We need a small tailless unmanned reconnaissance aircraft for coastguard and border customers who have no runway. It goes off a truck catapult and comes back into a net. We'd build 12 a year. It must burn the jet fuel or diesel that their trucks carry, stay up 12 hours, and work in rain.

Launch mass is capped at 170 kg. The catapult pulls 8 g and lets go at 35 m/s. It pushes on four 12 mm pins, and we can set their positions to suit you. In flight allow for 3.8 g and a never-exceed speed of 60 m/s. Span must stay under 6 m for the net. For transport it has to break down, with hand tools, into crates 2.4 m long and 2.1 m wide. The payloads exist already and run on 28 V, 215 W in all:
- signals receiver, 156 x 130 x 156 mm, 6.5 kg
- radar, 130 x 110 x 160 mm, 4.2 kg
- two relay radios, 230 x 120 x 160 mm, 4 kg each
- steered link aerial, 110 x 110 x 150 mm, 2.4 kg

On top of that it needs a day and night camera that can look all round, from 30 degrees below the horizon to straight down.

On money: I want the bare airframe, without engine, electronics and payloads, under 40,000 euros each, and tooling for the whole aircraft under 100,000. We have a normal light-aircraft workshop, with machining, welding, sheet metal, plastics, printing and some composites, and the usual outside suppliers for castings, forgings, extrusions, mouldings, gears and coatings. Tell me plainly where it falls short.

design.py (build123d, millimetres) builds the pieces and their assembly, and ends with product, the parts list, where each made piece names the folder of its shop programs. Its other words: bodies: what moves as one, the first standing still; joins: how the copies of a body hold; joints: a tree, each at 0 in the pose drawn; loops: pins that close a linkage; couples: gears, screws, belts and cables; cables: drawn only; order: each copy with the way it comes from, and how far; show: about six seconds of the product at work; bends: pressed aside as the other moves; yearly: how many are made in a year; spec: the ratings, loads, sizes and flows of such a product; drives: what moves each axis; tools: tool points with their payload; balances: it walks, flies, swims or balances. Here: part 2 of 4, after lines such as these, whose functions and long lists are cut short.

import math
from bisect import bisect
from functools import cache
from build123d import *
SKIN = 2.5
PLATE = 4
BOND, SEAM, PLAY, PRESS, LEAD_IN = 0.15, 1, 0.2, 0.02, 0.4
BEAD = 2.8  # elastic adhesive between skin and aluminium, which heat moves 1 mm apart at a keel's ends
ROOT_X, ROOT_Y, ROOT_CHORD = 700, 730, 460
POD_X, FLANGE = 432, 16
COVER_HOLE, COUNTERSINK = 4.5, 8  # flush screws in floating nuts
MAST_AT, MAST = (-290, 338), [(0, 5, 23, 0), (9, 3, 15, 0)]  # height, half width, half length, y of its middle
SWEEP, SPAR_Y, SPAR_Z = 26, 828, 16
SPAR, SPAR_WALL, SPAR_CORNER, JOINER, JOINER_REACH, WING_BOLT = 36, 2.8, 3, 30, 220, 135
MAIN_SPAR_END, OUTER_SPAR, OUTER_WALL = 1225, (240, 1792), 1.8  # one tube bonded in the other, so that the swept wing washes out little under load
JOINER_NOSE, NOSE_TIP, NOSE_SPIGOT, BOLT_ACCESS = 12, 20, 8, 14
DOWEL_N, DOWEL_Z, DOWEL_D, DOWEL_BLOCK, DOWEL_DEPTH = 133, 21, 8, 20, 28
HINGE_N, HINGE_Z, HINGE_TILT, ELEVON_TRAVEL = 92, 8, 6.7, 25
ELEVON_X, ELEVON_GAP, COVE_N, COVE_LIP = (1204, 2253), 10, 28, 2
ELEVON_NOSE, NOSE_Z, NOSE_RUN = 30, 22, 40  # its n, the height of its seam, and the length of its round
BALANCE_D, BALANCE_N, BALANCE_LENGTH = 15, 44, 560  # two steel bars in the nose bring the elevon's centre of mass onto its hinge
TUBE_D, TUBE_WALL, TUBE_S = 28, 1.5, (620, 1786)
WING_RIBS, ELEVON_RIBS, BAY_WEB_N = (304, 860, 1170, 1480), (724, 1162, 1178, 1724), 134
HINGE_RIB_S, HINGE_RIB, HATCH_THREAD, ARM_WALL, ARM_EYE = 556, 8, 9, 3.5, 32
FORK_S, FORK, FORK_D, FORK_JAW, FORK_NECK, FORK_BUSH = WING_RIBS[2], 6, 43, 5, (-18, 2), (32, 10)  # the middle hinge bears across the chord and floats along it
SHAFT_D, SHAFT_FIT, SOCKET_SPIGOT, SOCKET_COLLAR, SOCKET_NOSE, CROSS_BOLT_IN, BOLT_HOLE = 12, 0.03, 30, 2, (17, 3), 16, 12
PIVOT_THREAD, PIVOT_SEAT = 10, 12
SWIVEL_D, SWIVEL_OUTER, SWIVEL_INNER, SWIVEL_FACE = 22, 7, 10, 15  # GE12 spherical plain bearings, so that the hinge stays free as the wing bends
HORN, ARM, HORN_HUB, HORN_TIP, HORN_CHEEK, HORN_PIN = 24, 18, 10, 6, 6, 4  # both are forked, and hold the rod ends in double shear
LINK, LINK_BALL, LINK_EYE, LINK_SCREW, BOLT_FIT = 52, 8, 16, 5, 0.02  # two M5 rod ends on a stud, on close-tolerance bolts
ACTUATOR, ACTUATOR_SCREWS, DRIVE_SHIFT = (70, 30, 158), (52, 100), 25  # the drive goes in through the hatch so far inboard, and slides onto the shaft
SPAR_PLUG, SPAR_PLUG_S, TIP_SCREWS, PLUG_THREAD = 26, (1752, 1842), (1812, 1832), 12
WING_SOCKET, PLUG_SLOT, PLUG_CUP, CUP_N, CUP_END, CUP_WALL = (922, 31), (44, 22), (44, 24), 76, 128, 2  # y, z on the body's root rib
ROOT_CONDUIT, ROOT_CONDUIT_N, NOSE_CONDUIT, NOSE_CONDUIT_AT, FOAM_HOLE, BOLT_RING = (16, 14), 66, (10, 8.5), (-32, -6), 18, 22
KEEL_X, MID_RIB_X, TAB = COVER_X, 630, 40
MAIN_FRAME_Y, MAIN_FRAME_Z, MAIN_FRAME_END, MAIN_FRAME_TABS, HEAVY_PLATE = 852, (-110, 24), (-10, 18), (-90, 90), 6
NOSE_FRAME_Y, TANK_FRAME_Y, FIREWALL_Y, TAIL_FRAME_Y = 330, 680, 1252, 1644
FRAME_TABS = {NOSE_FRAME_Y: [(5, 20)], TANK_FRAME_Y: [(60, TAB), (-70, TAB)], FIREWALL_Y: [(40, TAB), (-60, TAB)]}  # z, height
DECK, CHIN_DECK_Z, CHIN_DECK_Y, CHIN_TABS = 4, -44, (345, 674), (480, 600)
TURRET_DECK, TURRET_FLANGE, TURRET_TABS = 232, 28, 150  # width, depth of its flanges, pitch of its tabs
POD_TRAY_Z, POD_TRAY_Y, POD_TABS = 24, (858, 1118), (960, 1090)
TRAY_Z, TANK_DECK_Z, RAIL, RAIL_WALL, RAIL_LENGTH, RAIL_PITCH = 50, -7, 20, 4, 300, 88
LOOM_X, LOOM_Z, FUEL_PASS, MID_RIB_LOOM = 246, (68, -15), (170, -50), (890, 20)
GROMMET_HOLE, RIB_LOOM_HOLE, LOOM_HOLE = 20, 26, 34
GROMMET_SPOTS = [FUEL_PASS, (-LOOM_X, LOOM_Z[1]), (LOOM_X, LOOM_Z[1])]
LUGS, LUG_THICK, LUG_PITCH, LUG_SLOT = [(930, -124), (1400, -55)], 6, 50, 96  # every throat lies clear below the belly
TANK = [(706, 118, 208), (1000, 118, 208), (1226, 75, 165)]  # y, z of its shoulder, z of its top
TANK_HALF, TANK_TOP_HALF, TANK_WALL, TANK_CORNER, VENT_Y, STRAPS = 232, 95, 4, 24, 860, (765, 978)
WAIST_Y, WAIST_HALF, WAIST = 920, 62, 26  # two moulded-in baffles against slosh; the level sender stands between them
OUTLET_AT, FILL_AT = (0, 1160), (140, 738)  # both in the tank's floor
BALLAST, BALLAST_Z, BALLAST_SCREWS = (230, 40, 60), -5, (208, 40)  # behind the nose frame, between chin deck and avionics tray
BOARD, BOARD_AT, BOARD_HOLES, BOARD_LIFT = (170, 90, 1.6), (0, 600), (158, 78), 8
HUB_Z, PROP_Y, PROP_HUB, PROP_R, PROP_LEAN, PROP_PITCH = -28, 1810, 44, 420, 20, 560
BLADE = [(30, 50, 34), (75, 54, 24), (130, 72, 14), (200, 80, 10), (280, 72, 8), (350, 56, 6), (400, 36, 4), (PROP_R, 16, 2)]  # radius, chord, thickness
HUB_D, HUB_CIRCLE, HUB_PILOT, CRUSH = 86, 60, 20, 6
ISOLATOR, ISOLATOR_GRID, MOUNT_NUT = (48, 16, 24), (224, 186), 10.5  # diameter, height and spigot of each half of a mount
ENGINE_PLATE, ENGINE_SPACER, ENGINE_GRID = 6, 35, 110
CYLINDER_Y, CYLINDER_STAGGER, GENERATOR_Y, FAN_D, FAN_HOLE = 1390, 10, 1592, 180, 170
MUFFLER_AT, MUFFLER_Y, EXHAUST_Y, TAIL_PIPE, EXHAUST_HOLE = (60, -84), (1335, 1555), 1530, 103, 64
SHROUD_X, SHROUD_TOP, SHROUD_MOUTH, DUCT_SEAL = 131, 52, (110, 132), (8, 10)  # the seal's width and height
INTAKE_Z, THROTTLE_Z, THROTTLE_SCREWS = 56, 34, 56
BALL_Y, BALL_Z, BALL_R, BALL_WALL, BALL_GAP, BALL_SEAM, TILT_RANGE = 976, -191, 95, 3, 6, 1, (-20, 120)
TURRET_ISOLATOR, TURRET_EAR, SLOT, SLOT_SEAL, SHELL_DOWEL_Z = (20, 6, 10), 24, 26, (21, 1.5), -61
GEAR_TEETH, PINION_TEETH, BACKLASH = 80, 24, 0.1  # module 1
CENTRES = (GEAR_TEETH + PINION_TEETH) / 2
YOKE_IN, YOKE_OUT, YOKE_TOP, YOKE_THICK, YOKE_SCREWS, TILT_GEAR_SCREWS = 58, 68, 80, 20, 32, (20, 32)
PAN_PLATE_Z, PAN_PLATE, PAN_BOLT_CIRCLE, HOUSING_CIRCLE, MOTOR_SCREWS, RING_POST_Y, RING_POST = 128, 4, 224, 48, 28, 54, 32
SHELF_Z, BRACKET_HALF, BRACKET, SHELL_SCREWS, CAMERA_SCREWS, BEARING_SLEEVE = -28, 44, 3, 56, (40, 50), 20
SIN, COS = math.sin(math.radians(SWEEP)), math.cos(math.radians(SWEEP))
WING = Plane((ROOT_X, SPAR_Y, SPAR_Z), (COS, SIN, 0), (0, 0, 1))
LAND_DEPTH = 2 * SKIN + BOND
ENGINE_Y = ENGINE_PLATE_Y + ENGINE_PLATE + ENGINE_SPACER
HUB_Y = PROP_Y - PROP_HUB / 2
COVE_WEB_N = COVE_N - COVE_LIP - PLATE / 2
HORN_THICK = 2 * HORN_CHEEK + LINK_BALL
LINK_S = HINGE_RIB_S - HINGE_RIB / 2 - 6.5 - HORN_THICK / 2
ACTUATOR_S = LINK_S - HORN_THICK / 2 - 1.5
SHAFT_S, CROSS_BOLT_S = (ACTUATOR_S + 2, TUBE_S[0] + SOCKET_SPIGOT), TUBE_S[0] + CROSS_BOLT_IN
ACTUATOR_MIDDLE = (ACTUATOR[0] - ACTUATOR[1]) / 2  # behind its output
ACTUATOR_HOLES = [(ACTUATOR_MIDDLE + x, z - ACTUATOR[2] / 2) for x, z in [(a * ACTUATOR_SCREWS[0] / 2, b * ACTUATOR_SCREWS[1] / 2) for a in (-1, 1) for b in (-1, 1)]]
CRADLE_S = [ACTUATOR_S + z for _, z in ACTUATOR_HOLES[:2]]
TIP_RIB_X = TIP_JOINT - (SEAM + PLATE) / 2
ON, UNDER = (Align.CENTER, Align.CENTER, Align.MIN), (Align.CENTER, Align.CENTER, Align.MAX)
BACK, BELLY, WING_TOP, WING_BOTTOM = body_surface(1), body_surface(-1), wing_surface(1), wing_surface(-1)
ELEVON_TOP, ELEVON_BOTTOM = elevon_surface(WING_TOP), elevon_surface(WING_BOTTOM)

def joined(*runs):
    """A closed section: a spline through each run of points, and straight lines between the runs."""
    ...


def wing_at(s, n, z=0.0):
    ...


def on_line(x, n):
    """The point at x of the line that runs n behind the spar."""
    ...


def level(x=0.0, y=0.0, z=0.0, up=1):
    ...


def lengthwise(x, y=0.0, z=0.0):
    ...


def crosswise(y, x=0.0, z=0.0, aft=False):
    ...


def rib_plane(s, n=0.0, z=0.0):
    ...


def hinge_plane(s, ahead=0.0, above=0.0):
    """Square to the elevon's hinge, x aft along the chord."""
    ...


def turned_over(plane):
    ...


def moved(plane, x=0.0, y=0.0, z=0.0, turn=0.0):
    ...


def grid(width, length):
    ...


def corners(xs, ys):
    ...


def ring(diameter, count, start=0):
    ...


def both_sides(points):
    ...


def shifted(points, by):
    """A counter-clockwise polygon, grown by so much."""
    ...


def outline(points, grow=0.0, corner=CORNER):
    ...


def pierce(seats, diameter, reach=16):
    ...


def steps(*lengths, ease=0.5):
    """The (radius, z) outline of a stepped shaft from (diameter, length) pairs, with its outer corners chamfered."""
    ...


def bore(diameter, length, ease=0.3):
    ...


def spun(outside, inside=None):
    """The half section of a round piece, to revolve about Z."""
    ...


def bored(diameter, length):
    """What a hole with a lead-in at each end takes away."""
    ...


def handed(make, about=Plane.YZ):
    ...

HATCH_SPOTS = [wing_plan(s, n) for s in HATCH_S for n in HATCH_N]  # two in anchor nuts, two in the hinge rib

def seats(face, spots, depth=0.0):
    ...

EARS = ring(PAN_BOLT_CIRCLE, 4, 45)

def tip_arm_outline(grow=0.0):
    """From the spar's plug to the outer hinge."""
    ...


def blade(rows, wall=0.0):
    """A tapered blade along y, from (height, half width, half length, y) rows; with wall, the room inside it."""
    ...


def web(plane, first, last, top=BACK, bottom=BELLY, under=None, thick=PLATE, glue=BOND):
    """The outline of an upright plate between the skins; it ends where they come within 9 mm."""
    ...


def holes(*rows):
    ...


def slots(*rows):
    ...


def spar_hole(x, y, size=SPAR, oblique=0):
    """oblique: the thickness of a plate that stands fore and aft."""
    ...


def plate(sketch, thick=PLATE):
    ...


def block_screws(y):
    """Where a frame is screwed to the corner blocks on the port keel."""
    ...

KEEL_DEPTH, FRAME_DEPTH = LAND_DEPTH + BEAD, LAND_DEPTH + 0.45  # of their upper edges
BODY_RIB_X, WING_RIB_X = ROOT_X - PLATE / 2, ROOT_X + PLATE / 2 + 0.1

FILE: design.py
def body_frame(y, openings, units=()):
    inside = KEEL_X - PLATE / 2 - BOND
    with BuildSketch() as frame:
        add(web(crosswise(y), -inside, inside, under=FRAME_DEPTH - BOND, glue=BEAD))
        for z, height in FRAME_TABS[y]:
            with Locations((-KEEL_X + 1, z), (KEEL_X - 1, z)):
                Rectangle(PLATE + 2, height)
        holes(*openings, *((seat.origin.X, seat.origin.Z, 4) for name in units for seat in unit_seats(name)))
        holes(*((x, z, 5.5) for x, z in both_sides(block_screws(y))))
    return plate(frame)


def make_nose_frame():
    ballast = [(x, BALLAST_Z + z, 5.5) for x, z in grid(*BALLAST_SCREWS)]
    return body_frame(NOSE_FRAME_Y, [(0, 166, 76), (0, 30, 130), (-160, 5, 76), (160, 5, 76), *ballast], ["Nose payload"])


def make_nose_ballast():
    """Keeps the balance well ahead of the neutral point; two shallow holes clear the tips of the receiver's lower screws."""
    front = -BALLAST[1] / 2
    with BuildPart() as ballast:
        Box(*BALLAST)
        pierce([crosswise(front, x, z) for x, z in grid(*BALLAST_SCREWS)], 5, 30)
        pierce([crosswise(front, seat.origin.X, seat.origin.Z - BALLAST_Z) for seat in unit_seats("Nose payload")[::2]], 6, 6)
    return ballast.part


def make_tank_frame():
    return body_frame(TANK_FRAME_Y, [(0, 216, 56), (0, -92, 100), (0, 0, 60),
                                     *((way * x, z, d) for way in (-1, 1) for x, z, d in ((140, 125, 90), (140, -88, 90), (LOOM_X - 8, LOOM_Z[0], LOOM_HOLE)))], ["Engine controller"])


def make_firewall():
    mounts = [(x, HUB_Z + z, MOUNT_NUT) for x, z in grid(*ISOLATOR_GRID)]
    return body_frame(FIREWALL_Y, [*mounts, *((x, z, GROMMET_HOLE) for x, z in GROMMET_SPOTS)], FIREWALL_UNITS)


def make_tail_frame():
    """Closes the engine bay behind the fan, which draws the air out through it."""
    with BuildSketch() as frame:
        add(web(crosswise(TAIL_FRAME_Y), 8 - KEEL_X, KEEL_X - 8, under=LAND_DEPTH, glue=0.05))
        holes((0, HUB_Z, FAN_HOLE))
        with Locations((0, HUB_Z + 100)):
            Rectangle(56, 200, mode=Mode.SUBTRACT)
    return plate(frame)


def tapped_for(*names):
    return [(seat.origin.X, seat.origin.Y, 4) for name in names for seat in unit_seats(name)]


def deck(left, right, reach, tabs):
    """A floor that is tabbed into the plates at x = left and right."""
    with Locations(((left + right) / 2, sum(reach) / 2)):
        Rectangle(right - left - PLATE - 2 * BOND, reach[1] - reach[0])
    with Locations(*(((left + right) / 2, y) for y in tabs)):
        Rectangle(right - left + PLATE, TAB)


def make_chin_deck():
    with BuildSketch() as floor:
        deck(-KEEL_X, KEEL_X, CHIN_DECK_Y, CHIN_TABS)
        holes(*tapped_for("Chin payload", "Link aerial"), (0, 630, 60), (0, 535, 70), (0, 405, 80))
        holes(*((way * x, y, d) for way in (-1, 1) for x, y, d in ((KEEL_X, CHIN_DECK_Y[0], 170), (170, 560, 130), (135, 440, 70))))
    return plate(floor, DECK)


TURRET_DECK_LENGTH = 2 * KEEL_X - PLATE - 2 * BOND
TURRET_DECK_HOLES = [(0, 0, 140), (-175, 0, 120), (175, 0, 120)]


def make_turret_deck():
    """A channel from keel to keel, about the turret's axis; z = 0 is its top."""
    with BuildPart() as floor:
        for inset, mode in ((0, Mode.ADD), (PLATE, Mode.SUBTRACT)):
            with BuildSketch(Plane.YZ) as channel:
                with Locations((0, -inset)):
                    Rectangle(TURRET_DECK - 2 * inset, TURRET_FLANGE, align=(Align.CENTER, Align.MAX))
                fillet(channel.vertices().group_by(Axis.Y)[-1], 2 * PLATE - inset)
            extrude(amount=TURRET_DECK_LENGTH / 2, both=True, mode=mode)
        with GridLocations(0, TURRET_TABS, 1, 2):
            Box(2 * KEEL_X + PLATE, TAB, PLATE, align=UNDER)
        for x, y, diameter in TURRET_DECK_HOLES:
            pierce([(x, y)], diameter)
        pierce(EARS, 4)
    return floor.part


def make_pod_tray():
    with BuildSketch() as floor:
        deck(KEEL_X, MID_RIB_X - (HEAVY_PLATE - PLATE) / 2, POD_TRAY_Y, POD_TABS)
        holes(*tapped_for("Pod payload"), (MID_RIB_X, MID_RIB_LOOM[0] - 20, 104), *((x, y, 76) for x in (322, POD_X, 555) for y in (960, 1056)))
    return plate(floor, DECK)


def rails(front, rear, z):
    """Where the two rails of a tray stand: back against the frame, top at z."""
    return [Plane((0, front + PLATE / 2 + BOND, z), (-1, 0, 0), (0, 0, -1)), Plane((0, rear - PLATE / 2 - BOND, z), (1, 0, 0), (0, 0, -1))]


AVIONICS_RAILS, TANK_RAILS = rails(NOSE_FRAME_Y, TANK_FRAME_Y, TRAY_Z), rails(TANK_FRAME_Y, FIREWALL_Y, TANK_DECK_Z)
RAIL_HOLES = [((k - 1.5) * RAIL_PITCH, 12) for k in range(4)]


def rail_seats(pair):
    return [turned_over(moved(rail, x, y, -DECK)) for rail in pair for x, y in RAIL_HOLES]


def make_tray_rail():
    with BuildPart() as rail:
        with BuildSketch(Plane.YZ):
            Polygon((0, 0), (RAIL, 0), (RAIL, RAIL_WALL), (RAIL_WALL, RAIL_WALL), (RAIL_WALL, RAIL), (0, RAIL), align=None)
        extrude(amount=RAIL_LENGTH / 2, both=True)
        pierce(RAIL_HOLES, 4)
    return rail.part


BOARD_SEATS = [level(BOARD_AT[0] + x, BOARD_AT[1] + y, TRAY_Z + DECK) for x, y in grid(*BOARD_HOLES)]


def make_avionics_tray():
    front, rear = NOSE_FRAME_Y + 4, TANK_FRAME_Y - 4
    with BuildSketch() as tray:
        add(outline([(-165, front), (165, front), (TANK_HALF, front + 110), (TANK_HALF, rear), (-TANK_HALF, rear), (-TANK_HALF, front + 110)]))
        holes(*tapped_for(*TRAY_UNITS), *((s.origin.X, s.origin.Y, 4.5) for s in rail_seats(AVIONICS_RAILS)), *((s.origin.X, s.origin.Y, 3) for s in BOARD_SEATS))
        holes((202, 496, 40), (-202, 496, 40))
    return plate(tray, DECK)


def make_tank_deck():
    with BuildSketch() as floor:
        with Locations((0, (TANK_FRAME_Y + FIREWALL_Y) / 2)):
            RectangleRounded(2 * TANK_HALF, FIREWALL_Y - TANK_FRAME_Y - 8, 8)
        holes(*((s.origin.X, s.origin.Y, 4.5) for s in rail_seats(TANK_RAILS)), *((x, y, 100) for x in (-140, 0, 140) for y in (770, 950, 1130)))
        slots(*((x, MAIN_FRAME_Y, TAB + 1, HEAVY_PLATE) for x in MAIN_FRAME_TABS))
        holes(*((way * ISOLATOR_GRID[0] / 2, FIREWALL_Y - 4, 22) for way in (-1, 1)))  # past the engine mounts' nuts
    return plate(floor, DECK)


def make_launch_lug():
    end = LUG_PITCH + 12
    with BuildSketch() as lug:
        Polygon((-end, 14), (-end, -9), (-27, -22), (-27, -46), (-8, -62), (24, -62), (24, -54), (-2, -54), (-2, -40), (27, -40), (27, -22), (end, -9), (end, 14), align=None)
        fillet(lug.vertices(), 3)
        holes(*((k * LUG_PITCH, 0, 6.6) for k in (-1, 0, 1)))
    return plate(lug, LUG_THICK)


def make_wing_rib_a():
    """Shuts the actuator's bay off from the inner core."""
    with BuildSketch() as rib:
        add(web(rib_plane(WING_RIBS[0]), -120, 340, WING_TOP, WING_BOTTOM))
        spar_hole(0, 0)
        holes((ROOT_CONDUIT_N, CUP_Z, ROOT_CONDUIT[0] + 2 * BOND), (*REAR_FOAM_HOLE, FOAM_HOLE))
    return plate(rib)


CUP_Z, REAR_FOAM_HOLE = WING_SOCKET[1] - SPAR_Z, (175, 24)


def nose_rib(s):
    with BuildSketch() as rib:
        add(web(rib_plane(s), -120, COVE_WEB_N - PLATE / 2 - BOND, WING_TOP, WING_BOTTOM))
        spar_hole(0, 0, SPAR if s < MAIN_SPAR_END else JOINER)
        holes((*NOSE_CONDUIT_AT, FOAM_HOLE))
    return plate(rib)


def make_wing_rib_b():
    return nose_rib(WING_RIBS[1])


def make_wing_rib_c():
    """Reaches through the elevon's nose, and ends in the fork of the middle hinge."""
    low, high = FORK_NECK
    with BuildSketch() as arm:
        Circle(FORK_D / 2)
        Polygon((SPAR / 2 - HINGE_N, low + 4), (0, low), (0, high), (SPAR / 2 - HINGE_N, high), align=None)
        fillet(arm.vertices().filter_by(lambda v: -FORK_D < v.X < 0), 5)
        with Locations((18, 0)):
            SlotCenterToCenter(40, FORK_BUSH[0] + 0.3, mode=Mode.SUBTRACT)
        with Locations((FORK_JAW + 20, 0)):
            Rectangle(40, 60, mode=Mode.SUBTRACT)
    with BuildSketch() as rib:
        add(web(rib_plane(FORK_S), -120, COVE_N - COVE_LIP, WING_TOP, WING_BOTTOM, thick=FORK))
        add(in_rib(FORK_S, hinge_plane(FORK_S)).location * arm.face())
        spar_hole(0, 0)
        holes((*NOSE_CONDUIT_AT, FOAM_HOLE))
    return plate(rib, FORK)


def make_wing_rib_d():
    return nose_rib(WING_RIBS[3])


def make_tip_rib():
    """Closes the wing's nose at the tip."""
    with BuildSketch() as rib:
        add(web(lengthwise(TIP_RIB_X), 1500, on_line(TIP_RIB_X, COVE_N - COVE_LIP)[1], WING_TOP, WING_BOTTOM, under=SKIN - 0.12, glue=0.03))
        spar_hole(on_line(TIP_RIB_X, 0)[1], SPAR_Z, JOINER, PLATE)
        round_hole_aslant(TIP_RIB_X, *NOSE_CONDUIT_AT, NOSE_CONDUIT[0] + 2 * BOND)
    return plate(rib)


def round_hole_aslant(x, n, z, diameter):
    """Where something round that runs along the spar passes a plate that stands fore and aft."""
    with Locations((on_line(x, n)[1], SPAR_Z + z)):
        SlotOverall((diameter + PLATE * SIN) / COS, diameter, mode=Mode.SUBTRACT)


def tip_arm_blank():
    with BuildSketch() as arm:
        add(tip_arm_outline())
        spar_hole(0, 0, SPAR_PLUG)
        holes((38, 2.5, 18), (62, 5, 18))
    return plate(arm, HINGE_RIB)


def make_tip_hinge_arm():
    """Keyed on the spar's plug, it carries the elevon's outer bearing."""
    with BuildPart() as arm:
        add(tip_arm_blank())
        with Locations((HINGE_N, HINGE_Z, -HINGE_RIB / 2)):
            add(bored(SWIVEL_D - PRESS, HINGE_RIB), mode=Mode.SUBTRACT)
    return arm.part


def in_rib(s, plane):
    return Plane(rib_plane(s).location.inverse() * plane.location)


HINGE_RIB_SEATS = [in_rib(HINGE_RIB_S, seat) for seat in seats(WING_BOTTOM, HATCH_SPOTS[2:], SKIN)]
CRADLE_FACE = in_rib(CRADLE_S[1], hinge_plane(CRADLE_S[1], LINK - ACTUATOR_MIDDLE, HORN - ARM + ACTUATOR[1] / 2))
CRADLE_SEATS = [Plane(CRADLE_FACE.from_local_coords((way * ACTUATOR_SCREWS[0] / 2, 0)), CRADLE_FACE.x_dir, -CRADLE_FACE.y_dir) for way in (-1, 1)]


def hinge_rib_blank():
    with BuildSketch() as rib:
        add(web(rib_plane(HINGE_RIB_S), -120, 330, WING_TOP, WING_BOTTOM, thick=HINGE_RIB))
        spar_hole(0, 0)
        holes((*NOSE_CONDUIT_AT, NOSE_CONDUIT[0] + 2 * BOND), (40, 6, 22), (63, 10, 16), (119, 20, 16))
    return plate(rib, HINGE_RIB)


def make_hinge_rib():
    with BuildPart() as rib:
        add(hinge_rib_blank())
        with Locations((HINGE_N, HINGE_Z, -HINGE_RIB / 2)):
            add(bored(SWIVEL_D - PRESS, HINGE_RIB), mode=Mode.SUBTRACT)
        pierce(HINGE_RIB_SEATS, 4, 2 * HATCH_THREAD + 4)
    return rib.part


def cradle_at(s):
    """Keyed on the spar and bonded to the upper skin; the actuator is screwed up against its arm."""
    with BuildPart() as cradle:
        with BuildSketch():
            add(web(rib_plane(s), -26, 96, WING_TOP, WING_BOTTOM, thick=HINGE_RIB))
            spar_hole(0, 0)
            with Locations(CRADLE_FACE.location * Pos(-ACTUATOR[0] / 2 - 0.5, 0)):
                Rectangle(100, 60, align=(Align.MIN, Align.MAX), mode=Mode.SUBTRACT)
        extrude(amount=HINGE_RIB / 2, both=True, dir=(0, 0, 1))
        pierce(CRADLE_SEATS, 4, 36)
    return cradle.part


def make_inner_cradle():
    return cradle_at(CRADLE_S[0])


def make_actuator_cradle():
    return cradle_at(CRADLE_S[1])


COVE_PLANE, BAY_PLANE = (Plane(wing_at(0, n), WING.x_dir, -WING.y_dir) for n in (COVE_WEB_N, BAY_WEB_N))
CLOSING_RIB_X, ELEVON_END_X = ELEVON_X[0] - ELEVON_GAP - PLATE / 2, (ELEVON_X[0] + PLATE / 2, ELEVON_X[1] - PLATE / 2)


def span_web(plane, first, last):
    with BuildSketch() as strip:
        add(web(plane, first, last, WING_TOP, WING_BOTTOM))
    return plate(strip)


def make_bay_web():
    """The rear wall of the actuator's bay."""
    return span_web(BAY_PLANE, WING_RIBS[0] + PLATE / 2 + BOND, HINGE_RIB_S - HINGE_RIB / 2 - BOND)


def make_cove_web():
    return span_web(COVE_PLANE, HINGE_RIB_S + HINGE_RIB / 2 + BOND, FORK_S - FORK / 2 - BOND)


def make_outer_cove_web():
    return span_web(COVE_PLANE, FORK_S + FORK / 2 + BOND, (TIP_RIB_X - PLATE / 2 - BOND - ROOT_X + (COVE_WEB_N - PLATE / 2) * SIN) / COS)


def end_rib(x, first, top, bottom, hole):
    with BuildSketch() as rib:
        add(web(lengthwise(x), round(on_line(x, first)[1]), 2000, top, bottom))
        round_hole_aslant(x, HINGE_N, HINGE_Z, hole)
    return plate(rib)


def make_closing_rib():
    return end_rib(CLOSING_RIB_X, COVE_N + 8, WING_TOP, WING_BOTTOM, SHAFT_D + 4)


def make_elevon_inner_rib():
    return end_rib(ELEVON_END_X[0], ELEVON_NOSE, ELEVON_TOP, ELEVON_BOTTOM, SHAFT_D + 4)


def make_elevon_outer_rib():
    return end_rib(ELEVON_END_X[1], ELEVON_NOSE, ELEVON_TOP, ELEVON_BOTTOM, TUBE_D + 2 * BOND)


BALANCE_Z = NOSE_Z - SPAR_Z


def elevon_rib(s):
    """Closed round torque tube and balance bar; it dams a cell of foam."""
    with BuildSketch() as rib:
        add(web(rib_plane(s), ELEVON_NOSE, 330, ELEVON_TOP, ELEVON_BOTTOM))
        holes((HINGE_N, HINGE_Z, TUBE_D + 2 * BOND), (BALANCE_N, BALANCE_Z, BALANCE_D + 2 * BOND))
    return plate(rib)


def make_elevon_rib_a():
    return elevon_rib(ELEVON_RIBS[0])


def make_elevon_rib_b():
    return elevon_rib(ELEVON_RIBS[1])


def make_elevon_rib_c():
    return elevon_rib(ELEVON_RIBS[2])


def make_elevon_rib_d():
    return elevon_rib(ELEVON_RIBS[3])


# ---------------------------------------------------------------- spars and wing joint, along the wing's s
def square_bar(size, wall, first, last, mitred=(0, 0), corner=SPAR_CORNER):
    """Tube or bar between two s; a mitred end lies fore and aft."""
    with BuildPart() as bar:
        with BuildSketch(Plane.YZ.offset(first - 20)):
            RectangleRounded(size, size, corner)
            if wall:
                RectangleRounded(size - 2 * wall, size - 2 * wall, max(corner - wall, 0.1), mode=Mode.SUBTRACT)
        extrude(amount=last - first + 40)
        for s, slant, keep in zip((first, last), mitred, (Keep.TOP, Keep.BOTTOM)):
            split(bisect_by=Plane((s, 0, 0), z_dir=(COS, -SIN, 0) if slant else (1, 0, 0)), keep=keep)
    return bar.part


SOCKET_S, MAIN_SPAR_S, DOWEL_S = ((KEEL_X - 10 - ROOT_X) / COS, -0.5), (0.6, MAIN_SPAR_END), DOWEL_N * SIN / COS
DOWEL_BLOCK_S = ((PLATE + BOND) / COS, 34)


def make_spar_socket():
    with BuildPart() as socket:
        add(square_bar(SPAR, SPAR_WALL, *SOCKET_S, (1, 1)))
        pierce([(-WING_BOLT, 0)], 6.6, 50)
    return socket.part


def make_main_spar():
    with BuildPart() as spar:
        add(square_bar(SPAR, SPAR_WALL, *MAIN_SPAR_S, (1, 0)))
        pierce([(WING_BOLT, 0)], 6.6, 50)
    return spar.part


def make_outer_spar():
    return square_bar(JOINER, OUTER_WALL, *OUTER_SPAR)


TIP_SCREW_SEATS = [level(s, 0, -SPAR_PLUG / 2, -1) for s in TIP_SCREWS]


def make_spar_plug():
    """Bonded in the end of the outer spar; the hinge arm and then the tip sit on it."""
    with BuildPart() as bar:
        add(square_bar(SPAR_PLUG, 0, *SPAR_PLUG_S, corner=2))
        pierce(TIP_SCREW_SEATS, 4, 2 * PLUG_THREAD + 4)
    return bar.part


def plug_cup(wall):
    """The room that the wing's plug needs behind the root rib, grown by wall."""
    with BuildPart() as cup:
        with BuildSketch(lengthwise(CUP_END - CUP_WALL + wall, CUP_N)):
            RectangleRounded(PLUG_CUP[0] + 2 * wall, PLUG_CUP[1] + 2 * wall, 6 + wall)
        extrude(amount=-CUP_END)
    return cup.part


def make_plug_cup():
    """Keeps the foam away from the wing's plug, and takes the end of the conduit."""
    with BuildPart() as cup:
        add(plug_cup(CUP_WALL))
        add(plug_cup(0), mode=Mode.SUBTRACT)
        split(bisect_by=Plane(((WING_RIB_X + PLATE / 2 + 0.1 - ROOT_X) / COS, 0, 0), z_dir=(COS, -SIN, 0)))
        pierce([lengthwise(CUP_END, ROOT_CONDUIT_N)], ROOT_CONDUIT[0] + 2 * BOND)
    return cup.part


def make_joiner():
    with BuildPart() as joiner:
        add(square_bar(JOINER, 0, -JOINER_REACH, JOINER_REACH))
        pierce([(-WING_BOLT, 0), (WING_BOLT, 0)], 6, 50)
        with Locations(turned_over(lengthwise(JOINER_REACH))):
            Cylinder(NOSE_SPIGOT / 2, JOINER_NOSE, align=ON, mode=Mode.SUBTRACT)
            with Locations((0, 0, JOINER_NOSE)):
                Cone(NOSE_SPIGOT / 2, 0, 0.3 * NOSE_SPIGOT, align=ON, mode=Mode.SUBTRACT)
    return joiner.part


def make_joiner_nose():
    """Leads the joiner into the wing's spar."""
    with BuildPart() as nose:
        for z, size in ((0, JOINER - 2 * PLAY), (JOINER_NOSE, NOSE_TIP)):
            with BuildSketch(Plane.XY.offset(z)):
                RectangleRounded(size, size, SPAR_CORNER)
        loft()
        Cylinder(NOSE_SPIGOT / 2 - BOND, JOINER_NOSE - 2, align=UNDER)
    return nose.part


def make_dowel_block():
    with BuildPart() as block:
        add(square_bar(DOWEL_BLOCK, 0, *DOWEL_BLOCK_S, (1, 0), 1))
        pierce([Plane.YZ], DOWEL_D + PLAY, 100)
    return block.part


# ---------------------------------------------------------------- elevon hinge and linkage
SOCKET_STEPS = (TUBE_D - 2 * TUBE_WALL - 0.2, SOCKET_SPIGOT), (TUBE_D, SOCKET_COLLAR)
DRIVE_SOCKET, PIVOT_SOCKET = steps(*SOCKET_STEPS), steps(*SOCKET_STEPS, SOCKET_NOSE)
SOCKET_BORE, SOCKET_BOLT_Z = bore(SHAFT_D + BOLT_FIT, DRIVE_SOCKET[-1][1], LEAD_IN), SOCKET_SPIGOT - CROSS_BOLT_IN
DRIVE_SHAFT = steps((SHAFT_D - SHAFT_FIT, SHAFT_S[1] - SHAFT_S[0]))


def make_torque_tube():
    with BuildPart() as tube:
        with BuildSketch(Plane.XY.offset(TUBE_S[0])):
            Circle(TUBE_D / 2)
            Circle(TUBE_D / 2 - TUBE_WALL, mode=Mode.SUBTRACT)
        extrude(amount=TUBE_S[1] - TUBE_S[0])
        pierce([crosswise(-TUBE_D / 2, 0, CROSS_BOLT_S)], LINK_SCREW + BOLT_FIT)
    return tube.part


def make_drive_socket():
    """Bonded in the inner end of the torque tube; a fitted bolt passes through tube, socket and shaft, and is screwed into the far wall."""
    with BuildPart() as socket:
        revolve(spun(DRIVE_SOCKET, SOCKET_BORE), Axis.Z)
        pierce([crosswise(-TUBE_D / 2, 0, SOCKET_BOLT_Z)], LINK_SCREW + BOLT_FIT, TUBE_D)
        pierce([crosswise(TUBE_D / 2, 0, SOCKET_BOLT_Z)], LINK_SCREW, TUBE_D)
    return socket.part


def make_pivot_socket():
    """Bonded in the outer end; the pivot bolt clamps the ball of the outer bearing against it, which locates the elevon."""
    end, radius = PIVOT_SOCKET[-1][1], (SHAFT_D + BOLT_FIT) / 2
    hole = [(PIVOT_THREAD / 2, 0), (PIVOT_THREAD / 2, end - PIVOT_SEAT - 0.6), (radius, end - PIVOT_SEAT), (radius, end - LEAD_IN), (radius + LEAD_IN, end)]
    with BuildPart() as socket:
        revolve(spun(PIVOT_SOCKET, hole), Axis.Z)
    return socket.part


def make_drive_shaft():
    """From the horn through the inner bearing, in which it floats, into the elevon."""
    with BuildPart() as shaft:
        revolve(spun(DRIVE_SHAFT), Axis.Z)
        pierce([crosswise(0, 0, LINK_S - SHAFT_S[0])], HORN_PIN - PRESS, 40)
        pierce([crosswise(0, 0, CROSS_BOLT_S - SHAFT_S[0])], LINK_SCREW + BOLT_FIT, 40)
    return shaft.part


def make_balance_bar():
    with BuildPart() as bar:
        Cylinder(BALANCE_D / 2, BALANCE_LENGTH, align=ON)
    return bar.part


CLEVIS, CLEVIS_FLOOR = LINK_BALL + 0.1, LINK_EYE / 2 + 2  # its width, and its depth under the bolt


def crank(radius, pin):
    """A forked lever; its bolt fits the upper cheek, and is screwed into the lower."""
    lean = math.asin((HORN_HUB - HORN_TIP) / radius)
    with BuildPart() as lever:
        with BuildSketch():
            Circle(HORN_HUB)
            with Locations((0, radius)):
                Circle(HORN_TIP)
            flank = [(HORN_HUB * math.cos(lean), HORN_HUB * math.sin(lean)), (HORN_TIP * math.cos(lean), radius + HORN_TIP * math.sin(lean))]
            Polygon(*both_sides(flank), align=None)
            holes((0, 0, SHAFT_D), (0, radius, LINK_SCREW))
        extrude(amount=HORN_THICK / 2, both=True)
        with Locations(crosswise(radius - CLEVIS_FLOOR, aft=True)):
            Box(3 * HORN_HUB, CLEVIS, radius, align=ON, mode=Mode.SUBTRACT)
        pierce([(0, radius, HORN_THICK / 2)], LINK_SCREW + BOLT_FIT)
        pierce([pin], HORN_PIN - PRESS, 40)
    return lever.part


def make_horn():
    """Its pin points at the hatch."""
    return crank(HORN, Plane.XZ)


def make_actuator_arm():
    return crank(ARM, Plane.YZ)


# ---------------------------------------------------------------- tank, engine mount and spinner
def tank_section(shoulder, top, grow=0.0):
    floor = TANK_DECK_Z + DECK
    return shifted([(-TANK_HALF, floor), (TANK_HALF, floor), (TANK_HALF, shoulder), (TANK_TOP_HALF, top), (-TANK_TOP_HALF, top), (-TANK_HALF, shoulder)], grow)


def smooth(edge, part):
    a, b = (face.normal_at(edge @ 0.5) for face in part.faces() if any(edge.is_same(e) for e in face.edges()))
    return a.dot(b) > 0.9999


@cache
def tank_body():
    """The outside of the tank; its sides and ends lean in from the floor, for draft."""
    with BuildPart() as body:
        for y, shoulder, top in TANK:
            with BuildSketch(crosswise(y)):
                Polygon(*tank_section(shoulder, top), align=None)
        loft(ruled=True)
        with BuildSketch(Plane.XY.offset(TANK_DECK_Z + DECK - 1)):
            with Locations((0, (TANK[0][0] + TANK[-1][0]) / 2)):
                Rectangle(2 * TANK_HALF - 0.5, TANK[-1][0] - TANK[0][0] - 0.5)
            with Locations(*((way * (WAIST_HALF + TANK_HALF / 2), WAIST_Y) for way in (-1, 1))):
                SlotOverall(TANK_HALF, WAIST, mode=Mode.SUBTRACT)
        extrude(amount=230, taper=1.5, mode=Mode.INTERSECT)
        fillet([edge for edge in body.edges() if not smooth(edge, body.part)], TANK_CORNER)
    return body.part


TANK_VENT, TANK_SENDER = level(0, VENT_Y, TANK[0][2]), level(0, WAIST_Y, TANK[0][2])
TANK_OUTLET, TANK_INLET = (level(x, y, TANK_DECK_Z + DECK, -1) for x, y in (OUTLET_AT, FILL_AT))


def make_fuel_tank():
    outside = tank_body()
    with BuildPart() as tank:
        add(outside)
        add(outside.solid().offset_3d([], -TANK_WALL), mode=Mode.SUBTRACT)
        pierce([TANK_VENT, TANK_SENDER], 25, 20)
        pierce([TANK_OUTLET, TANK_INLET], 10, 20)
    return tank.part

def make_engine_plate():
    """Four arms from the engine's bolts to the isolators."""
    (x, y), ear = (v / 2 for v in ISOLATOR_GRID), ISOLATOR[0] / 2 + 2
    with BuildSketch() as mount:
        RectangleRounded(2 * (x + ear), 2 * (y + ear), ear)
        holes(*((way * (x + ear), 0, 130) for way in (-1, 1)), *((0, way * (y + ear + 20), 140) for way in (-1, 1)))
        fillet(mount.vertices().filter_by(lambda v: abs(v.X) < x - 1 or abs(v.Y) < y - 1).filter_by(lambda v: abs(v.X) > x + ear - 1 or abs(v.Y) > y + ear - 1), 6)
        holes((0, 0, 90), *((*p, ISOLATOR[2] + PLAY) for p in grid(*ISOLATOR_GRID)), *((*p, 9) for p in grid(ENGINE_GRID, ENGINE_GRID)))
    return plate(mount, ENGINE_PLATE)


SPACER, SPACER_BORE = steps((18, ENGINE_SPACER)), bore(9, ENGINE_SPACER, 0.5)
CRUSH_PLATE, CRUSH_BORE = steps((HUB_D, CRUSH)), bore(HUB_PILOT + 0.1, CRUSH, 0.5)


def make_engine_spacer():
    with BuildPart() as spacer:
        revolve(spun(SPACER, SPACER_BORE), Axis.Z)
    return spacer.part


def make_crush_plate():
    with BuildPart() as disc:
        revolve(spun(CRUSH_PLATE, CRUSH_BORE), Axis.Z)
        pierce(ring(HUB_CIRCLE, 6), 9, 20)
    return disc.part


PILOT_END, SPINNER_SEAT = PROP_HUB + CRUSH + 12, PROP_HUB + CRUSH + 22


def make_spinner():
    with BuildPart() as spinner:
        with BuildSketch(Plane.XZ):
            with BuildLine():
                Spline((54, -6), (52, 48), (36, 98), (8, 128))
                Polyline((8, 128), (7, 128), (7, SPINNER_SEAT), (3.3, SPINNER_SEAT), (3.3, PILOT_END), (10, PILOT_END), (10, 119), (14, 119))
                Spline((14, 119), (34, 96), (49.5, 48), (51.5, -6))
                Line((51.5, -6), (54, -6))
            make_face()
        revolve(axis=Axis.Z)
        with BuildSketch(Plane.YZ):
            with Locations((0, 10)):
                RectangleRounded(60, 78, 10)
        extrude(amount=60, both=True, mode=Mode.SUBTRACT)
    return spinner.part


# ---------------------------------------------------------------- turret, about the ball's centre
BEARING_Z, GEAR_Z, PAN_TOP = PAN_PLATE_Z - 14, PAN_PLATE_Z + PAN_PLATE + 4, 158
PAN_GEAR = steps((23.5, GEAR_Z - PAN_PLATE_Z), (GEAR_TEETH + 2, 6), (32, 8))
TILT_GEAR, PINION = steps((GEAR_TEETH + 2, 10)), steps((PINION_TEETH + 2, 6), (15, 7))
PAN_GEAR_BORE, TILT_GEAR_BORE, PINION_BORE = bore(20.03, PAN_GEAR[-1][1]), bore(8.05, TILT_GEAR[-1][1]), bore(6.03, PINION[-1][1])
PAN_SHAFT = steps((42, 4), (23.5, BEARING_Z - YOKE_TOP - 4), (20, PAN_TOP - BEARING_Z))
PAN_SHAFT_BORE, PAN_THREAD = bore(12, PAN_TOP - YOKE_TOP, 0.5), 9
PAN_HOUSING = steps((40, 12), (56, 5))
PAN_HOUSING_BORE = [(14.5, 0), (14.5, 3), (16, 3), (16, 16.5), (16.5, 17)]
SLEEVE, SLEEVE_BORE = steps((BEARING_SLEEVE, 5), ease=0.3), bore(16.02, 5)  # a 688 bearing slides in; the two shells locate the ball between them
PAN_GEAR_SCREW_Z, PINION_SCREW_Z = GEAR_Z - PAN_PLATE_Z + 10, 9.5


def teeth(count):
    """The outline of an involute gear of module 1, with a tooth on +x."""
    base, root, tip = count / 2 * math.cos(math.radians(20)), count / 2 - 1.25, count / 2 + 1.1
    involute = lambda r: math.tan(a := math.acos(min(base / r, 1))) - a
    half = lambda r: (math.pi / 2 - BACKLASH) / count + involute(count / 2) - involute(r)
    radii = [root + (tip - root) * k / 5 for k in range(6)]
    flank = lambda turn, way: [Vector(r, 0).rotate(Axis.Z, math.degrees(turn + way * half(r))) for r in radii][::-way]
    return Face(joined(*(flank(2 * math.pi * k / count, way) for k in range(count) for way in (-1, 1))))


def cut_teeth(count, first, last, turn=0.0):
    gaps = Face(Wire.make_circle(count / 2 + 3), [teeth(count).outer_wire()])
    extrude(gaps.moved(Pos(0, 0, first) * Rot(0, 0, turn)), amount=last - first, dir=(0, 0, 1), mode=Mode.SUBTRACT)


def make_pan_gear():
    with BuildPart() as gear:
        revolve(spun(PAN_GEAR, PAN_GEAR_BORE), Axis.Z)
        cut_teeth(GEAR_TEETH, GEAR_Z - PAN_PLATE_Z, GEAR_Z - PAN_PLATE_Z + 6)
        pierce([lengthwise(14, 0, PAN_GEAR_SCREW_Z)], 4, 12)
    return gear.part


def make_tilt_gear():
    with BuildPart() as gear:
        revolve(spun(TILT_GEAR, TILT_GEAR_BORE), Axis.Z)
        cut_teeth(GEAR_TEETH, 0, 10)
        pierce([(0, y) for y in TILT_GEAR_SCREWS], 3, 30)
    return gear.part


def pinion():
    """Bought: a spring inside turns the two halves of its teeth against each other, so that they fill the gaps of the gear."""
    with BuildPart() as gear:
        revolve(spun(PINION, PINION_BORE), Axis.Z)
        for way, first in ((-1, 0), (1, 3)):
            cut_teeth(PINION_TEETH, first, first + 3, way * math.degrees(1.4 * BACKLASH / PINION_TEETH))
        pierce([lengthwise(6, 0, PINION_SCREW_Z)], 3, 8)
    return gear.part


def make_pan_shaft():
    with BuildPart() as shaft:
        revolve(spun(PAN_SHAFT, PAN_SHAFT_BORE), Axis.Z)
        pierce([(way * YOKE_SCREWS / 2, 0) for way in (-1, 1)], 3.4, 10)
    return shaft.part


def make_pan_housing():
    with BuildPart() as housing:
        revolve(spun(PAN_HOUSING, PAN_HOUSING_BORE), Axis.Z)
        pierce([level(x, y, 15) for x, y in ring(HOUSING_CIRCLE, 3, 30)], 3, 8)
    return housing.part


def make_bearing_sleeve():
    with BuildPart() as bush:
        revolve(spun(SLEEVE, SLEEVE_BORE), Axis.Z)
    return bush.part


def make_turret_plate():
    with BuildSketch() as disc:
        Circle(78)
        for turn in (-45, 45):
            SlotCenterToCenter(PAN_BOLT_CIRCLE, TURRET_EAR, rotation=turn)
        fillet(disc.vertices().filter_by(lambda v: math.hypot(v.X, v.Y) < 80 and abs(v.Y) > 20), 6)
        holes((0, 0, 29), (0, -CENTRES, 12.1), (0, RING_POST_Y, 4), (-55, 0, 26), (55, 0, 26), *((x, y, TURRET_ISOLATOR[2] + PLAY) for x, y in EARS))
        holes(*((x, y, 3.4) for x, y in ring(HOUSING_CIRCLE, 3, 30)), *((way * MOTOR_SCREWS / 2, -CENTRES, 3.4) for way in (-1, 1)))
    return plate(disc, PAN_PLATE)


def make_yoke():
    """Lies flat: x across, y up."""
    with BuildPart() as yoke:
        with BuildSketch() as arch:
            Polygon(*both_sides([(YOKE_IN, -12), (YOKE_OUT, -12), (YOKE_OUT, 48), (30, YOKE_TOP)]), align=None)
            Polygon(*both_sides([(YOKE_IN, -20), (YOKE_IN, 46), (28, YOKE_TOP - 12)]), align=None, mode=Mode.SUBTRACT)
            fillet(arch.vertices().filter_by(lambda v: 0 < v.Y < YOKE_TOP - 1), 12)
        extrude(amount=YOKE_THICK / 2, both=True)
        with Locations(lengthwise(YOKE_OUT), turned_over(lengthwise(-YOKE_OUT))):
            CounterSinkHole((8 - PRESS) / 2, (8 - PRESS) / 2 + LEAD_IN, YOKE_OUT - YOKE_IN + 1, 90)
        pierce([lengthwise(0, y) for y in TILT_GEAR_SCREWS], 3.4, 200)
        pierce([crosswise(YOKE_TOP - 6)], 12, 20)
        pierce([crosswise(YOKE_TOP - 6, way * YOKE_SCREWS / 2) for way in (-1, 1)], 3, 20)
    return yoke.part


BRACKET_WIDTH, BRACKET_DEPTH = 72, 42


def make_camera_bracket():
    with BuildPart() as bracket:
        for inset, mode in ((0, Mode.ADD), (BRACKET, Mode.SUBTRACT)):
            with BuildSketch(Plane.XZ) as channel:
                with Locations((0, SHELF_Z - inset)):
                    Rectangle(2 * (BRACKET_HALF - inset), BRACKET_DEPTH, align=(Align.CENTER, Align.MAX))
                fillet(channel.vertices().group_by(Axis.Y)[-1], 2 * BRACKET - inset)
            extrude(amount=BRACKET_WIDTH / 2, both=True, mode=mode)
        fillet(bracket.edges().filter_by(Axis.X).group_by(Axis.Z)[0], 12)
        pierce([level(x, y, SHELF_Z) for x, y in grid(*CAMERA_SCREWS)], 3.4, 6)
        pierce([lengthwise(0, way * SHELL_SCREWS / 2, -CENTRES) for way in (-1, 1)], 3, 100)
        pierce([lengthwise(0, way * SHELL_SCREWS / 2, SHELL_DOWEL_Z) for way in (-1, 1)], 3 - PRESS, 100)
        pierce([lengthwise(BRACKET_HALF, way * MOTOR_SCREWS / 2, -CENTRES) for way in (-1, 1)], 3.4, 8)
        pierce([lengthwise(BRACKET_HALF, 0, -CENTRES)], 12.1, 8)
    return bracket.part


WINDOW_D, WINDOW_Y, SHELL_SEAT = 56, -86, BRACKET_HALF + 6


SLOT_START, SLOT_ARC = 9 - TILT_RANGE[0], TILT_RANGE[1] - TILT_RANGE[0] + 18  # from ahead of the top, aft
BALL_INSIDE = BALL_R - BALL_WALL


def round_the_ball(start, arc, *points):
    """Sweeps a section of (x, radius) points aft about the tilt axis."""
    with BuildSketch(Plane.XZ.rotated((start, 0, 0))) as section:
        Polygon(*points, align=None)
    return Solid.revolve(section.sketch.face(), arc, Axis((0, 0, 0), (-1, 0, 0)))


@cache
def ball_half():
    """Its dowel holes are reamed, and its bearing sleeve bonded, in one jig; they set the tilt gears' centres."""
    slot = round_the_ball(SLOT_START, SLOT_ARC, *corners((-SLOT / 2, SLOT / 2), (BALL_R - 10, BALL_R + 10)))
    with BuildPart() as half:
        Sphere(BALL_R, rotation=(0, 90, 0))
        Sphere(BALL_R - BALL_WALL, rotation=(0, 90, 0), mode=Mode.SUBTRACT)
        with Locations(lengthwise(YOKE_OUT + 1)):
            Cylinder(14, 24, align=ON)
        with Locations(crosswise(WINDOW_Y + 4)):
            Cylinder(WINDOW_D / 2 + 3, 7, align=ON)
        with BuildSketch(*(lengthwise(BRACKET_HALF, way * SHELL_SCREWS / 2, -CENTRES - 20) for way in (-1, 1))):
            SlotCenterToCenter(40, 12, rotation=90)  # screw bosses, ribbed to the shell
        extrude(amount=40)
        Sphere(BALL_R, rotation=(0, 90, 0), mode=Mode.INTERSECT)
        split(bisect_by=lengthwise(BALL_SEAM / 2))
        with Locations(lengthwise(YOKE_OUT + 1)):
            Cylinder(BEARING_SLEEVE / 2 + BOND, 5, align=ON, mode=Mode.SUBTRACT)
            Cylinder(6.5, 8, align=ON, mode=Mode.SUBTRACT)
        with Locations(crosswise(WINDOW_Y)):
            Cylinder(WINDOW_D / 2 + 0.3, 3.3, mode=Mode.SUBTRACT)
            Cylinder(WINDOW_D / 2 - 3, 24, mode=Mode.SUBTRACT)
        with Locations(*(lengthwise(SHELL_SEAT, way * SHELL_SCREWS / 2, -CENTRES) for way in (-1, 1))):
            Cylinder(1.7, 14, mode=Mode.SUBTRACT)
            Cylinder(3.5, 40, align=ON, mode=Mode.SUBTRACT)
        pierce([lengthwise(BRACKET_HALF, way * SHELL_SCREWS / 2, SHELL_DOWEL_Z) for way in (-1, 1)], 3.05, 14)
        pierce([(10, 0, -BALL_R)], 2, 12)  # drain
        add(slot, mode=Mode.SUBTRACT)
    return half.part


def make_port_ball_half():
    """With a tongue that laps under the other half."""
    under = BALL_INSIDE - 0.3
    section = [(-4, under - 2), (4, under - 2), (4, BALL_INSIDE + 1), (BALL_SEAM / 2, BALL_INSIDE + 1), (BALL_SEAM / 2, under), (-4, under)]
    tongues = [round_the_ball(start, arc, *section) for start, arc in ((68, 33), (-135, 113))]
    with BuildPart() as half:
        add(ball_half())
        add(tongues)
    return half.part


def make_starboard_ball_half():
    return handed(ball_half)


def make_power_board():
    with BuildPart() as board:
        Box(*BOARD, align=ON)
        pierce(grid(*BOARD_HOLES), 3.2)
    return board.part


# ---------------------------------------------------------------- bought parts, to their outer sizes
def screw(d, length, button=False):
    """ISO 4762, or ISO 7380 with a button head."""
    with BuildPart() as part:
        if button:
            high = 0.55 * d
            revolve(spun([(0.95 * d, 0), (0.95 * d, 0.2 * high), (0.7 * d, 0.7 * high), (0.38 * d, high)]), Axis.Z)
        else:
            high = d
            Cylinder({3: 5.5, 4: 7, 5: 8.5, 6: 10, 8: 13}[d] / 2, high, align=ON)
        Cylinder(d / 2, length, align=UNDER)
        with BuildSketch(Plane.XY.offset(high)):
            RegularPolygon(0.36 * d, 6)
        extrude(amount=-0.55 * high, mode=Mode.SUBTRACT)
    return part.part


def flush_screw(length):
    """ISO 14581 M4, seated in its countersink."""
    sunk = (COUNTERSINK - 7.5) / 2
    with BuildPart() as part:
        revolve(spun([(2, -sunk - length), (2, 2 - COUNTERSINK / 2), (3.75, -sunk)]), Axis.Z)
        with BuildSketch():
            RegularPolygon(1.4, 6)
        extrude(amount=-1.5, mode=Mode.SUBTRACT)
    return part.part


def fitted_bolt(head, *shank):
    """A close-tolerance bolt: (diameter, length) of its head, then of its plain shank and its thread."""
    with BuildPart() as part:
        add(stack(*shank[::-1], head, start=-sum(length for _, length in shank)))
        with BuildSketch(Plane.XY.offset(head[1])):
            RegularPolygon(0.26 * head[0], 6)
        extrude(amount=-0.6 * head[1], mode=Mode.SUBTRACT)
    return part.part


def sleeve(outer, inner, length, align=ON):
    with BuildPart() as part:
        Cylinder(outer / 2, length, align=align)
        if inner:
            Cylinder(inner / 2, length, align=align, mode=Mode.SUBTRACT)
    return part.part


def nut(d, flats, high, collar=0.0):
    with BuildPart() as part:
        if collar:
            add(sleeve(0.9 * flats, d, high + collar))
        with BuildSketch():
            RegularPolygon(flats / 2, 6, major_radius=False)
            Circle(d / 2, mode=Mode.SUBTRACT)
        extrude(amount=high)
    return part.part


def stack(*lengths, start=0.0, hole=0.0):
    """A round part of (diameter, length) steps that begins at z = start."""
    outside = [(r, start + z) for r, z in steps(*lengths, ease=0.3)]
    with BuildPart() as part:
        revolve(spun(outside, hole and [(hole / 2, start), (hole / 2, outside[-1][1])]), Axis.Z)
    return part.part


def standoff(length):
    """Hexagonal M4 spacer, with a stud below and a tapped hole above."""
    with BuildPart() as post:
        with BuildSketch():
            RegularPolygon(4, 6, major_radius=False)
        extrude(amount=length)
        Cylinder(2, 6, align=UNDER)
        pierce([(0, 0, length)], 4, 20)
    return post.part


POSTS = {"Satellite aerial": 140, "Link aerial": 35}  # the one looks out over the frames, the other under the radar
# Electronic boxes: length, width, height; where the base lies; grams; what is bought
UNITS = {
    "Autopilot": ((100, 70, 45), level(-105, 492, TRAY_Z + DECK), 450, "autopilot 28 V 8 W with inertial unit and four RS-485 ports"),
    "Data radio": ((100, 70, 40), level(105, 492, TRAY_Z + DECK), 700, "data link radio 28 V 40 W"),
    "Satellite aerial": ((50, 50, 16), level(0, 492, TRAY_Z + DECK + POSTS["Satellite aerial"]), 120, "active satellite navigation aerial 5 V"),
    "Payload computer": ((76, 100, 44), level(-165, 600, TRAY_Z + DECK), 800, "payload computer 28 V 30 W"),
    "Battery": ((200, 84, 76), level(0, 396, TRAY_Z + DECK), 2600, "lithium battery pack 25.2 V 14 Ah in a sealed metal case, with 25 A fuse, protection board, enable input and thermistor"),
    "Rectifier": ((74, 70, 40), level(165, 580, TRAY_Z + DECK), 700, "starter-generator controller and rectifier 28 V 500 W, with start input"),
    "Nose payload": ((156, 130, 156), crosswise(NOSE_FRAME_Y - PLATE / 2, 0, 35), 6500, "signals receiver payload 28 V 55 W with recorder"),
    "Chin payload": ((130, 110, 160), level(0, 407, CHIN_DECK_Z - DECK / 2, -1), 4200, "radar payload 28 V 40 W with recorder"),
    "Link aerial": ((110, 110, 150), level(0, 535, CHIN_DECK_Z - DECK / 2 - POSTS["Link aerial"], -1), 2400, "steered data link aerial 28 V 20 W"),
    "Pod payload": ((230, 120, 160), Plane((POD_X, sum(POD_TRAY_Y) / 2, POD_TRAY_Z - DECK / 2), (0, 1, 0), (0, 0, -1)), 4000, "radio relay payload 28 V 50 W"),
    "Engine controller": ((74, 70, 32), crosswise(TANK_FRAME_Y - PLATE / 2, 0, 140), 350, "engine controller 28 V 10 W, with start-enable input"),
    "Fuel pump": ((74, 70, 50), crosswise(FIREWALL_Y - PLATE / 2, 0, -68), 650, "fuel pump 28 V 25 W with filter and shut-off valve"),
    "Ignition unit": ((74, 70, 36), crosswise(FIREWALL_Y + PLATE / 2, -192, -66, True), 450, "twin ignition unit 28 V 20 W"),
}
TRAY_UNITS, FIREWALL_UNITS = list(UNITS)[:6], list(UNITS)[-2:]
UNIT_FOOT = 4


def unit_holes(size):
    return grid(size[0] + 12, size[1] - 20)


def unit_seats(name):
    return [moved(UNITS[name][1], x, y, UNIT_FOOT) for x, y in unit_holes(UNITS[name][0])]


def post_seats(name):
    return [seat.offset(-UNIT_FOOT - POSTS[name]) for seat in unit_seats(name)]


def unit(name):
    length, width, height = size = UNITS[name][0]
    with BuildPart() as box:
        Box(length, width, height, align=ON)
        fillet(box.edges().filter_by(Axis.Z), 5)
        Box(length + 24, width, UNIT_FOOT, align=ON)
        pierce(unit_holes(size), 4.5)
        with Locations((0, 0, height)):
            Cylinder(8, 8, align=ON)  # its keyed socket
    return box.part


def actuator_case():
    width, thick, length = ACTUATOR
    with BuildPart() as case:
        with Locations((ACTUATOR_MIDDLE, 0)):
            Box(width, thick, length, align=UNDER)
        fillet(case.edges().filter_by(Axis.Z), 4)
        Cylinder(7.1, 12, align=UNDER, mode=Mode.SUBTRACT)
        pierce([crosswise(0, x, z) for x, z in ACTUATOR_HOLES], 4.3, 40)
        with Locations((0, 0, -length)):
            Cylinder(7, 10, align=UNDER)
    return case.part


def actuator_output():
    with BuildPart() as shaft:
        Cylinder(7, 12, align=UNDER)
        Cylinder(SHAFT_D / 2 - 0.01, LINK_S + HORN_THICK / 2 - ACTUATOR_S - 0.5, align=ON)
        pierce([lengthwise(0, 0, LINK_S - ACTUATOR_S)], HORN_PIN, 20)
    return shaft.part


def pushrod():
    with BuildPart() as rod:
        with GridLocations(LINK, 0, 2, 1):
            Cylinder(LINK_EYE / 2, 6)
        Cylinder(2.9, LINK - LINK_EYE + 2, rotation=(0, 90, 0))
        Cylinder(3.9, LINK - 28, rotation=(0, 90, 0))
        with GridLocations(LINK, 0, 2, 1):
            Sphere(5.6, mode=Mode.SUBTRACT)
    return rod.part


def pushrod_ball():
    with BuildPart() as ball:
        Sphere(5.56)
        Box(12, 12, LINK_BALL, mode=Mode.INTERSECT)
        pierce([(0, 0)], LINK_SCREW + 0.05)
    return ball.part


def swivel():  # ball and race in one piece
    lip = (SWIVEL_INNER - SWIVEL_OUTER) / 2
    return stack((SWIVEL_FACE, lip), (SWIVEL_D, SWIVEL_OUTER), (SWIVEL_FACE, lip), start=-SWIVEL_INNER / 2, hole=SHAFT_D)


def engine_case():
    """Opposed twin with cylinder shrouds, generator stator and two mufflers, about its crank axis."""
    nose = CYLINDER_Y + 75
    with BuildPart() as engine:
        for d, first, last in ((104, ENGINE_Y, nose), (66, nose, GENERATOR_Y), (112, GENERATOR_Y, GENERATOR_Y + 28)):
            with Locations(crosswise(first, aft=True)):
                Cylinder(d / 2, last - first, align=ON)
        with BuildSketch(crosswise(ENGINE_Y, aft=True)):
            RectangleRounded(ENGINE_GRID + 22, ENGINE_GRID + 22, 11)
        extrude(amount=16)
        for way in (-1, 1):
            y = CYLINDER_Y + way * CYLINDER_STAGGER
            with Locations((way * SHROUD_X, CYLINDER_Y, SHROUD_TOP)):
                Box(*(size + 2 * DUCT_SEAL[0] + 2 for size in SHROUD_MOUTH), 1.5, align=UNDER)
            with Locations((way * SHROUD_X, y, SHROUD_TOP)):  # open above and below, and close on the fins
                Box(116, 110, SHROUD_TOP + 20, align=UNDER)
                Box(114, 107.8, SHROUD_TOP + 20, align=UNDER, mode=Mode.SUBTRACT)
            for d, reach in ((72, 184), (20, 204), (12, 226)):
                with Locations(lengthwise(way * reach / 2, y)):
                    Cylinder(d / 2, reach)
            with BuildSketch(*(lengthwise(way * (74 + 5.5 * k), y) for k in range(21))):
                RectangleRounded(108, 98, 22)
            extrude(amount=0.75, both=True)
            x, z = way * MUFFLER_AT[0], MUFFLER_AT[1]
            with Locations(crosswise(MUFFLER_Y[1], x, z)):
                Cylinder(28, MUFFLER_Y[1] - MUFFLER_Y[0], align=ON)
            with Locations(level(x, y, z)):
                Box(14, 56, 60, align=ON)
            with Locations(level(x, EXHAUST_Y, z)):
                Cylinder(14, TAIL_PIPE, align=UNDER)
                Cylinder(10.5, TAIL_PIPE, align=UNDER, mode=Mode.SUBTRACT)
        with Locations((0, CYLINDER_Y, INTAKE_Z)):
            Box(48, THROTTLE_SCREWS + 16, 20, align=UNDER)
            Cylinder(16, 20, align=UNDER, mode=Mode.SUBTRACT)
        pierce([level(0, CYLINDER_Y + way * THROTTLE_SCREWS / 2, INTAKE_Z) for way in (-1, 1)], 5, 24)
        pierce([crosswise(ENGINE_Y, x, z) for x, z in grid(ENGINE_GRID, ENGINE_GRID)], 8, 40)
        pierce([crosswise(GENERATOR_Y + 28)], 40.2, 120)
    return engine.part


def engine_shaft():
    """Crankshaft end with the generator's rotor, the cooling fan on its rim, and the propeller hub; z = 0 is the hub's face."""
    rotor = [(20, -32), (20, 30), (57, 30), (57, 6), (64, 6), (64, 40), (22, 43)]
    with BuildPart() as shaft:
        revolve(spun([*((r, GENERATOR_Y + y - HUB_Y) for r, y in rotor), (22, -26), (HUB_D / 2, -18), (HUB_D / 2, 0), (HUB_PILOT / 2, 0), (HUB_PILOT / 2, PILOT_END)]), Axis.Z)
        with Locations((0, 0, GENERATOR_Y + 29 - HUB_Y)):
            with PolarLocations(FAN_D / 2 - 16, 12):
                Box(30, 28, 2, rotation=(-45, 0, 0))
        pierce(ring(HUB_CIRCLE, 6), 8, 60)
        pierce([(0, 0, PILOT_END)], 6, 32)
    return shaft.part


def propeller():
    """Turns counter-clockwise as seen from behind, so that drag tightens the spinner's screw."""
    with BuildPart() as blade:
        for r, chord, thick in BLADE:
            with BuildSketch(lengthwise(r, 0, PROP_HUB / 2)):
                Ellipse(chord / 2, thick / 2, rotation=-min(math.degrees(math.atan(PROP_PITCH / (2 * math.pi * r))), 42))
        loft()
    with BuildPart() as prop:
        Cylinder(HUB_D / 2 + 2, PROP_HUB, align=ON)
        with PolarLocations(0, 2):
            add(blade.part)
        pierce([(0, 0)], HUB_PILOT + 0.1, 100)
        pierce(ring(HUB_CIRCLE, 6), 8.2, 100)
    return prop.part


def throttle_body():
    with BuildPart() as body:
        Box(48, THROTTLE_SCREWS + 16, 6, align=ON)
        Cylinder(20, 56, align=ON)
        with Locations((36, 0, THROTTLE_Z)):
            Box(36, 30, 34)  # servo
        with Locations((-26, 0, 14)):
            Box(20, 14, 14)  # injector
        Cylinder(16, 56, align=ON, mode=Mode.SUBTRACT)
        pierce([lengthwise(4, 0, THROTTLE_Z)], 6.1, 46)
        pierce([(0, way * THROTTLE_SCREWS / 2) for way in (-1, 1)], 5.5)
    return body.part


def throttle_flap():
    with BuildPart() as flap:
        Cylinder(15.7, 1.2, rotation=(50, 0, 0))
        with Locations(lengthwise(4)):
            Cylinder(3, 45.8)
    return flap.part


def gearmotor_case():
    with BuildPart() as case:
        Cylinder(18, 34, align=UNDER)
        Cylinder(6, 2, align=ON)
        pierce([(0, 0)], 6.1, 16)
        pierce([(way * MOTOR_SCREWS / 2, 0) for way in (-1, 1)], 3, 14)
    return case.part


def gearmotor_shaft():
    with BuildPart() as shaft:
        with Locations((0, 0, -8)):
            Cylinder(3, 29, align=ON)
        with Locations((3.5, 0, 10)):
            Box(2, 6, 12, align=ON, mode=Mode.SUBTRACT)
    return shaft.part


def camera():
    with BuildPart() as block:
        with Locations((0, -5, 0)):
            Box(60, 86, -2 * SHELF_Z)
        fillet(block.edges().filter_by(Axis.Y), 4)
        with Locations(crosswise(-48)):
            Cylinder(23, 32, align=ON)
        pierce([level(x, y, SHELF_Z) for x, y in grid(*CAMERA_SCREWS)], 3, 14)
    return block.part


def slip_ring_stator():
    with BuildPart() as stator:
        Cylinder(14, 18, align=ON)
        with BuildSketch(Plane.XY.offset(PAN_PLATE_Z + PAN_PLATE + RING_POST - PAN_TOP - 1)):
            with Locations((0, RING_POST_Y / 2)):
                SlotCenterToCenter(RING_POST_Y, 14, rotation=90)
        extrude(amount=2)
        pierce([(0, 0)], 8.1, 20)
        pierce([(0, RING_POST_Y)], 4.5, 30)
    return stator.part


def strap():
    with BuildPart() as band:
        for grow, mode in ((1.6, Mode.ADD), (0.05, Mode.SUBTRACT)):
            with BuildSketch(Plane.XZ) as loop:
                points = tank_section(*TANK[0][1:], grow)
                Polygon(*((x, z - DECK) for x, z in points[:2]), *points[2:], align=None)
                fillet(loop.vertices().filter_by(lambda v: v.Y > 0), TANK_CORNER + grow)
            extrude(amount=12.5, both=True, mode=mode)
    return band.part


def mast():
    """A low blade with its pitot port in front."""
    with BuildPart() as probe:
        add(blade(MAST))
        Cylinder(2.95, 8, align=UNDER)
        pierce([crosswise(-MAST[0][2], 0, 5)], 2, 20)
    return probe.part


def slab(*size):
    with BuildPart() as part:
        Box(*size, align=ON)
    return part.part


def grommet(hole, wall):
    return stack((hole + 6, 2), (hole, wall), (hole + 2.5, 2), start=-2 - wall / 2, hole=hole - 5)


def isolator(size, wall, bolt):
    """Half of a mount that its bolt passes through: rubber on a steel core and end washer, with a spigot half through the plate."""
    diameter, high, spigot = size
    return stack((diameter, high), (spigot, wall / 2), hole=bolt + 0.4)
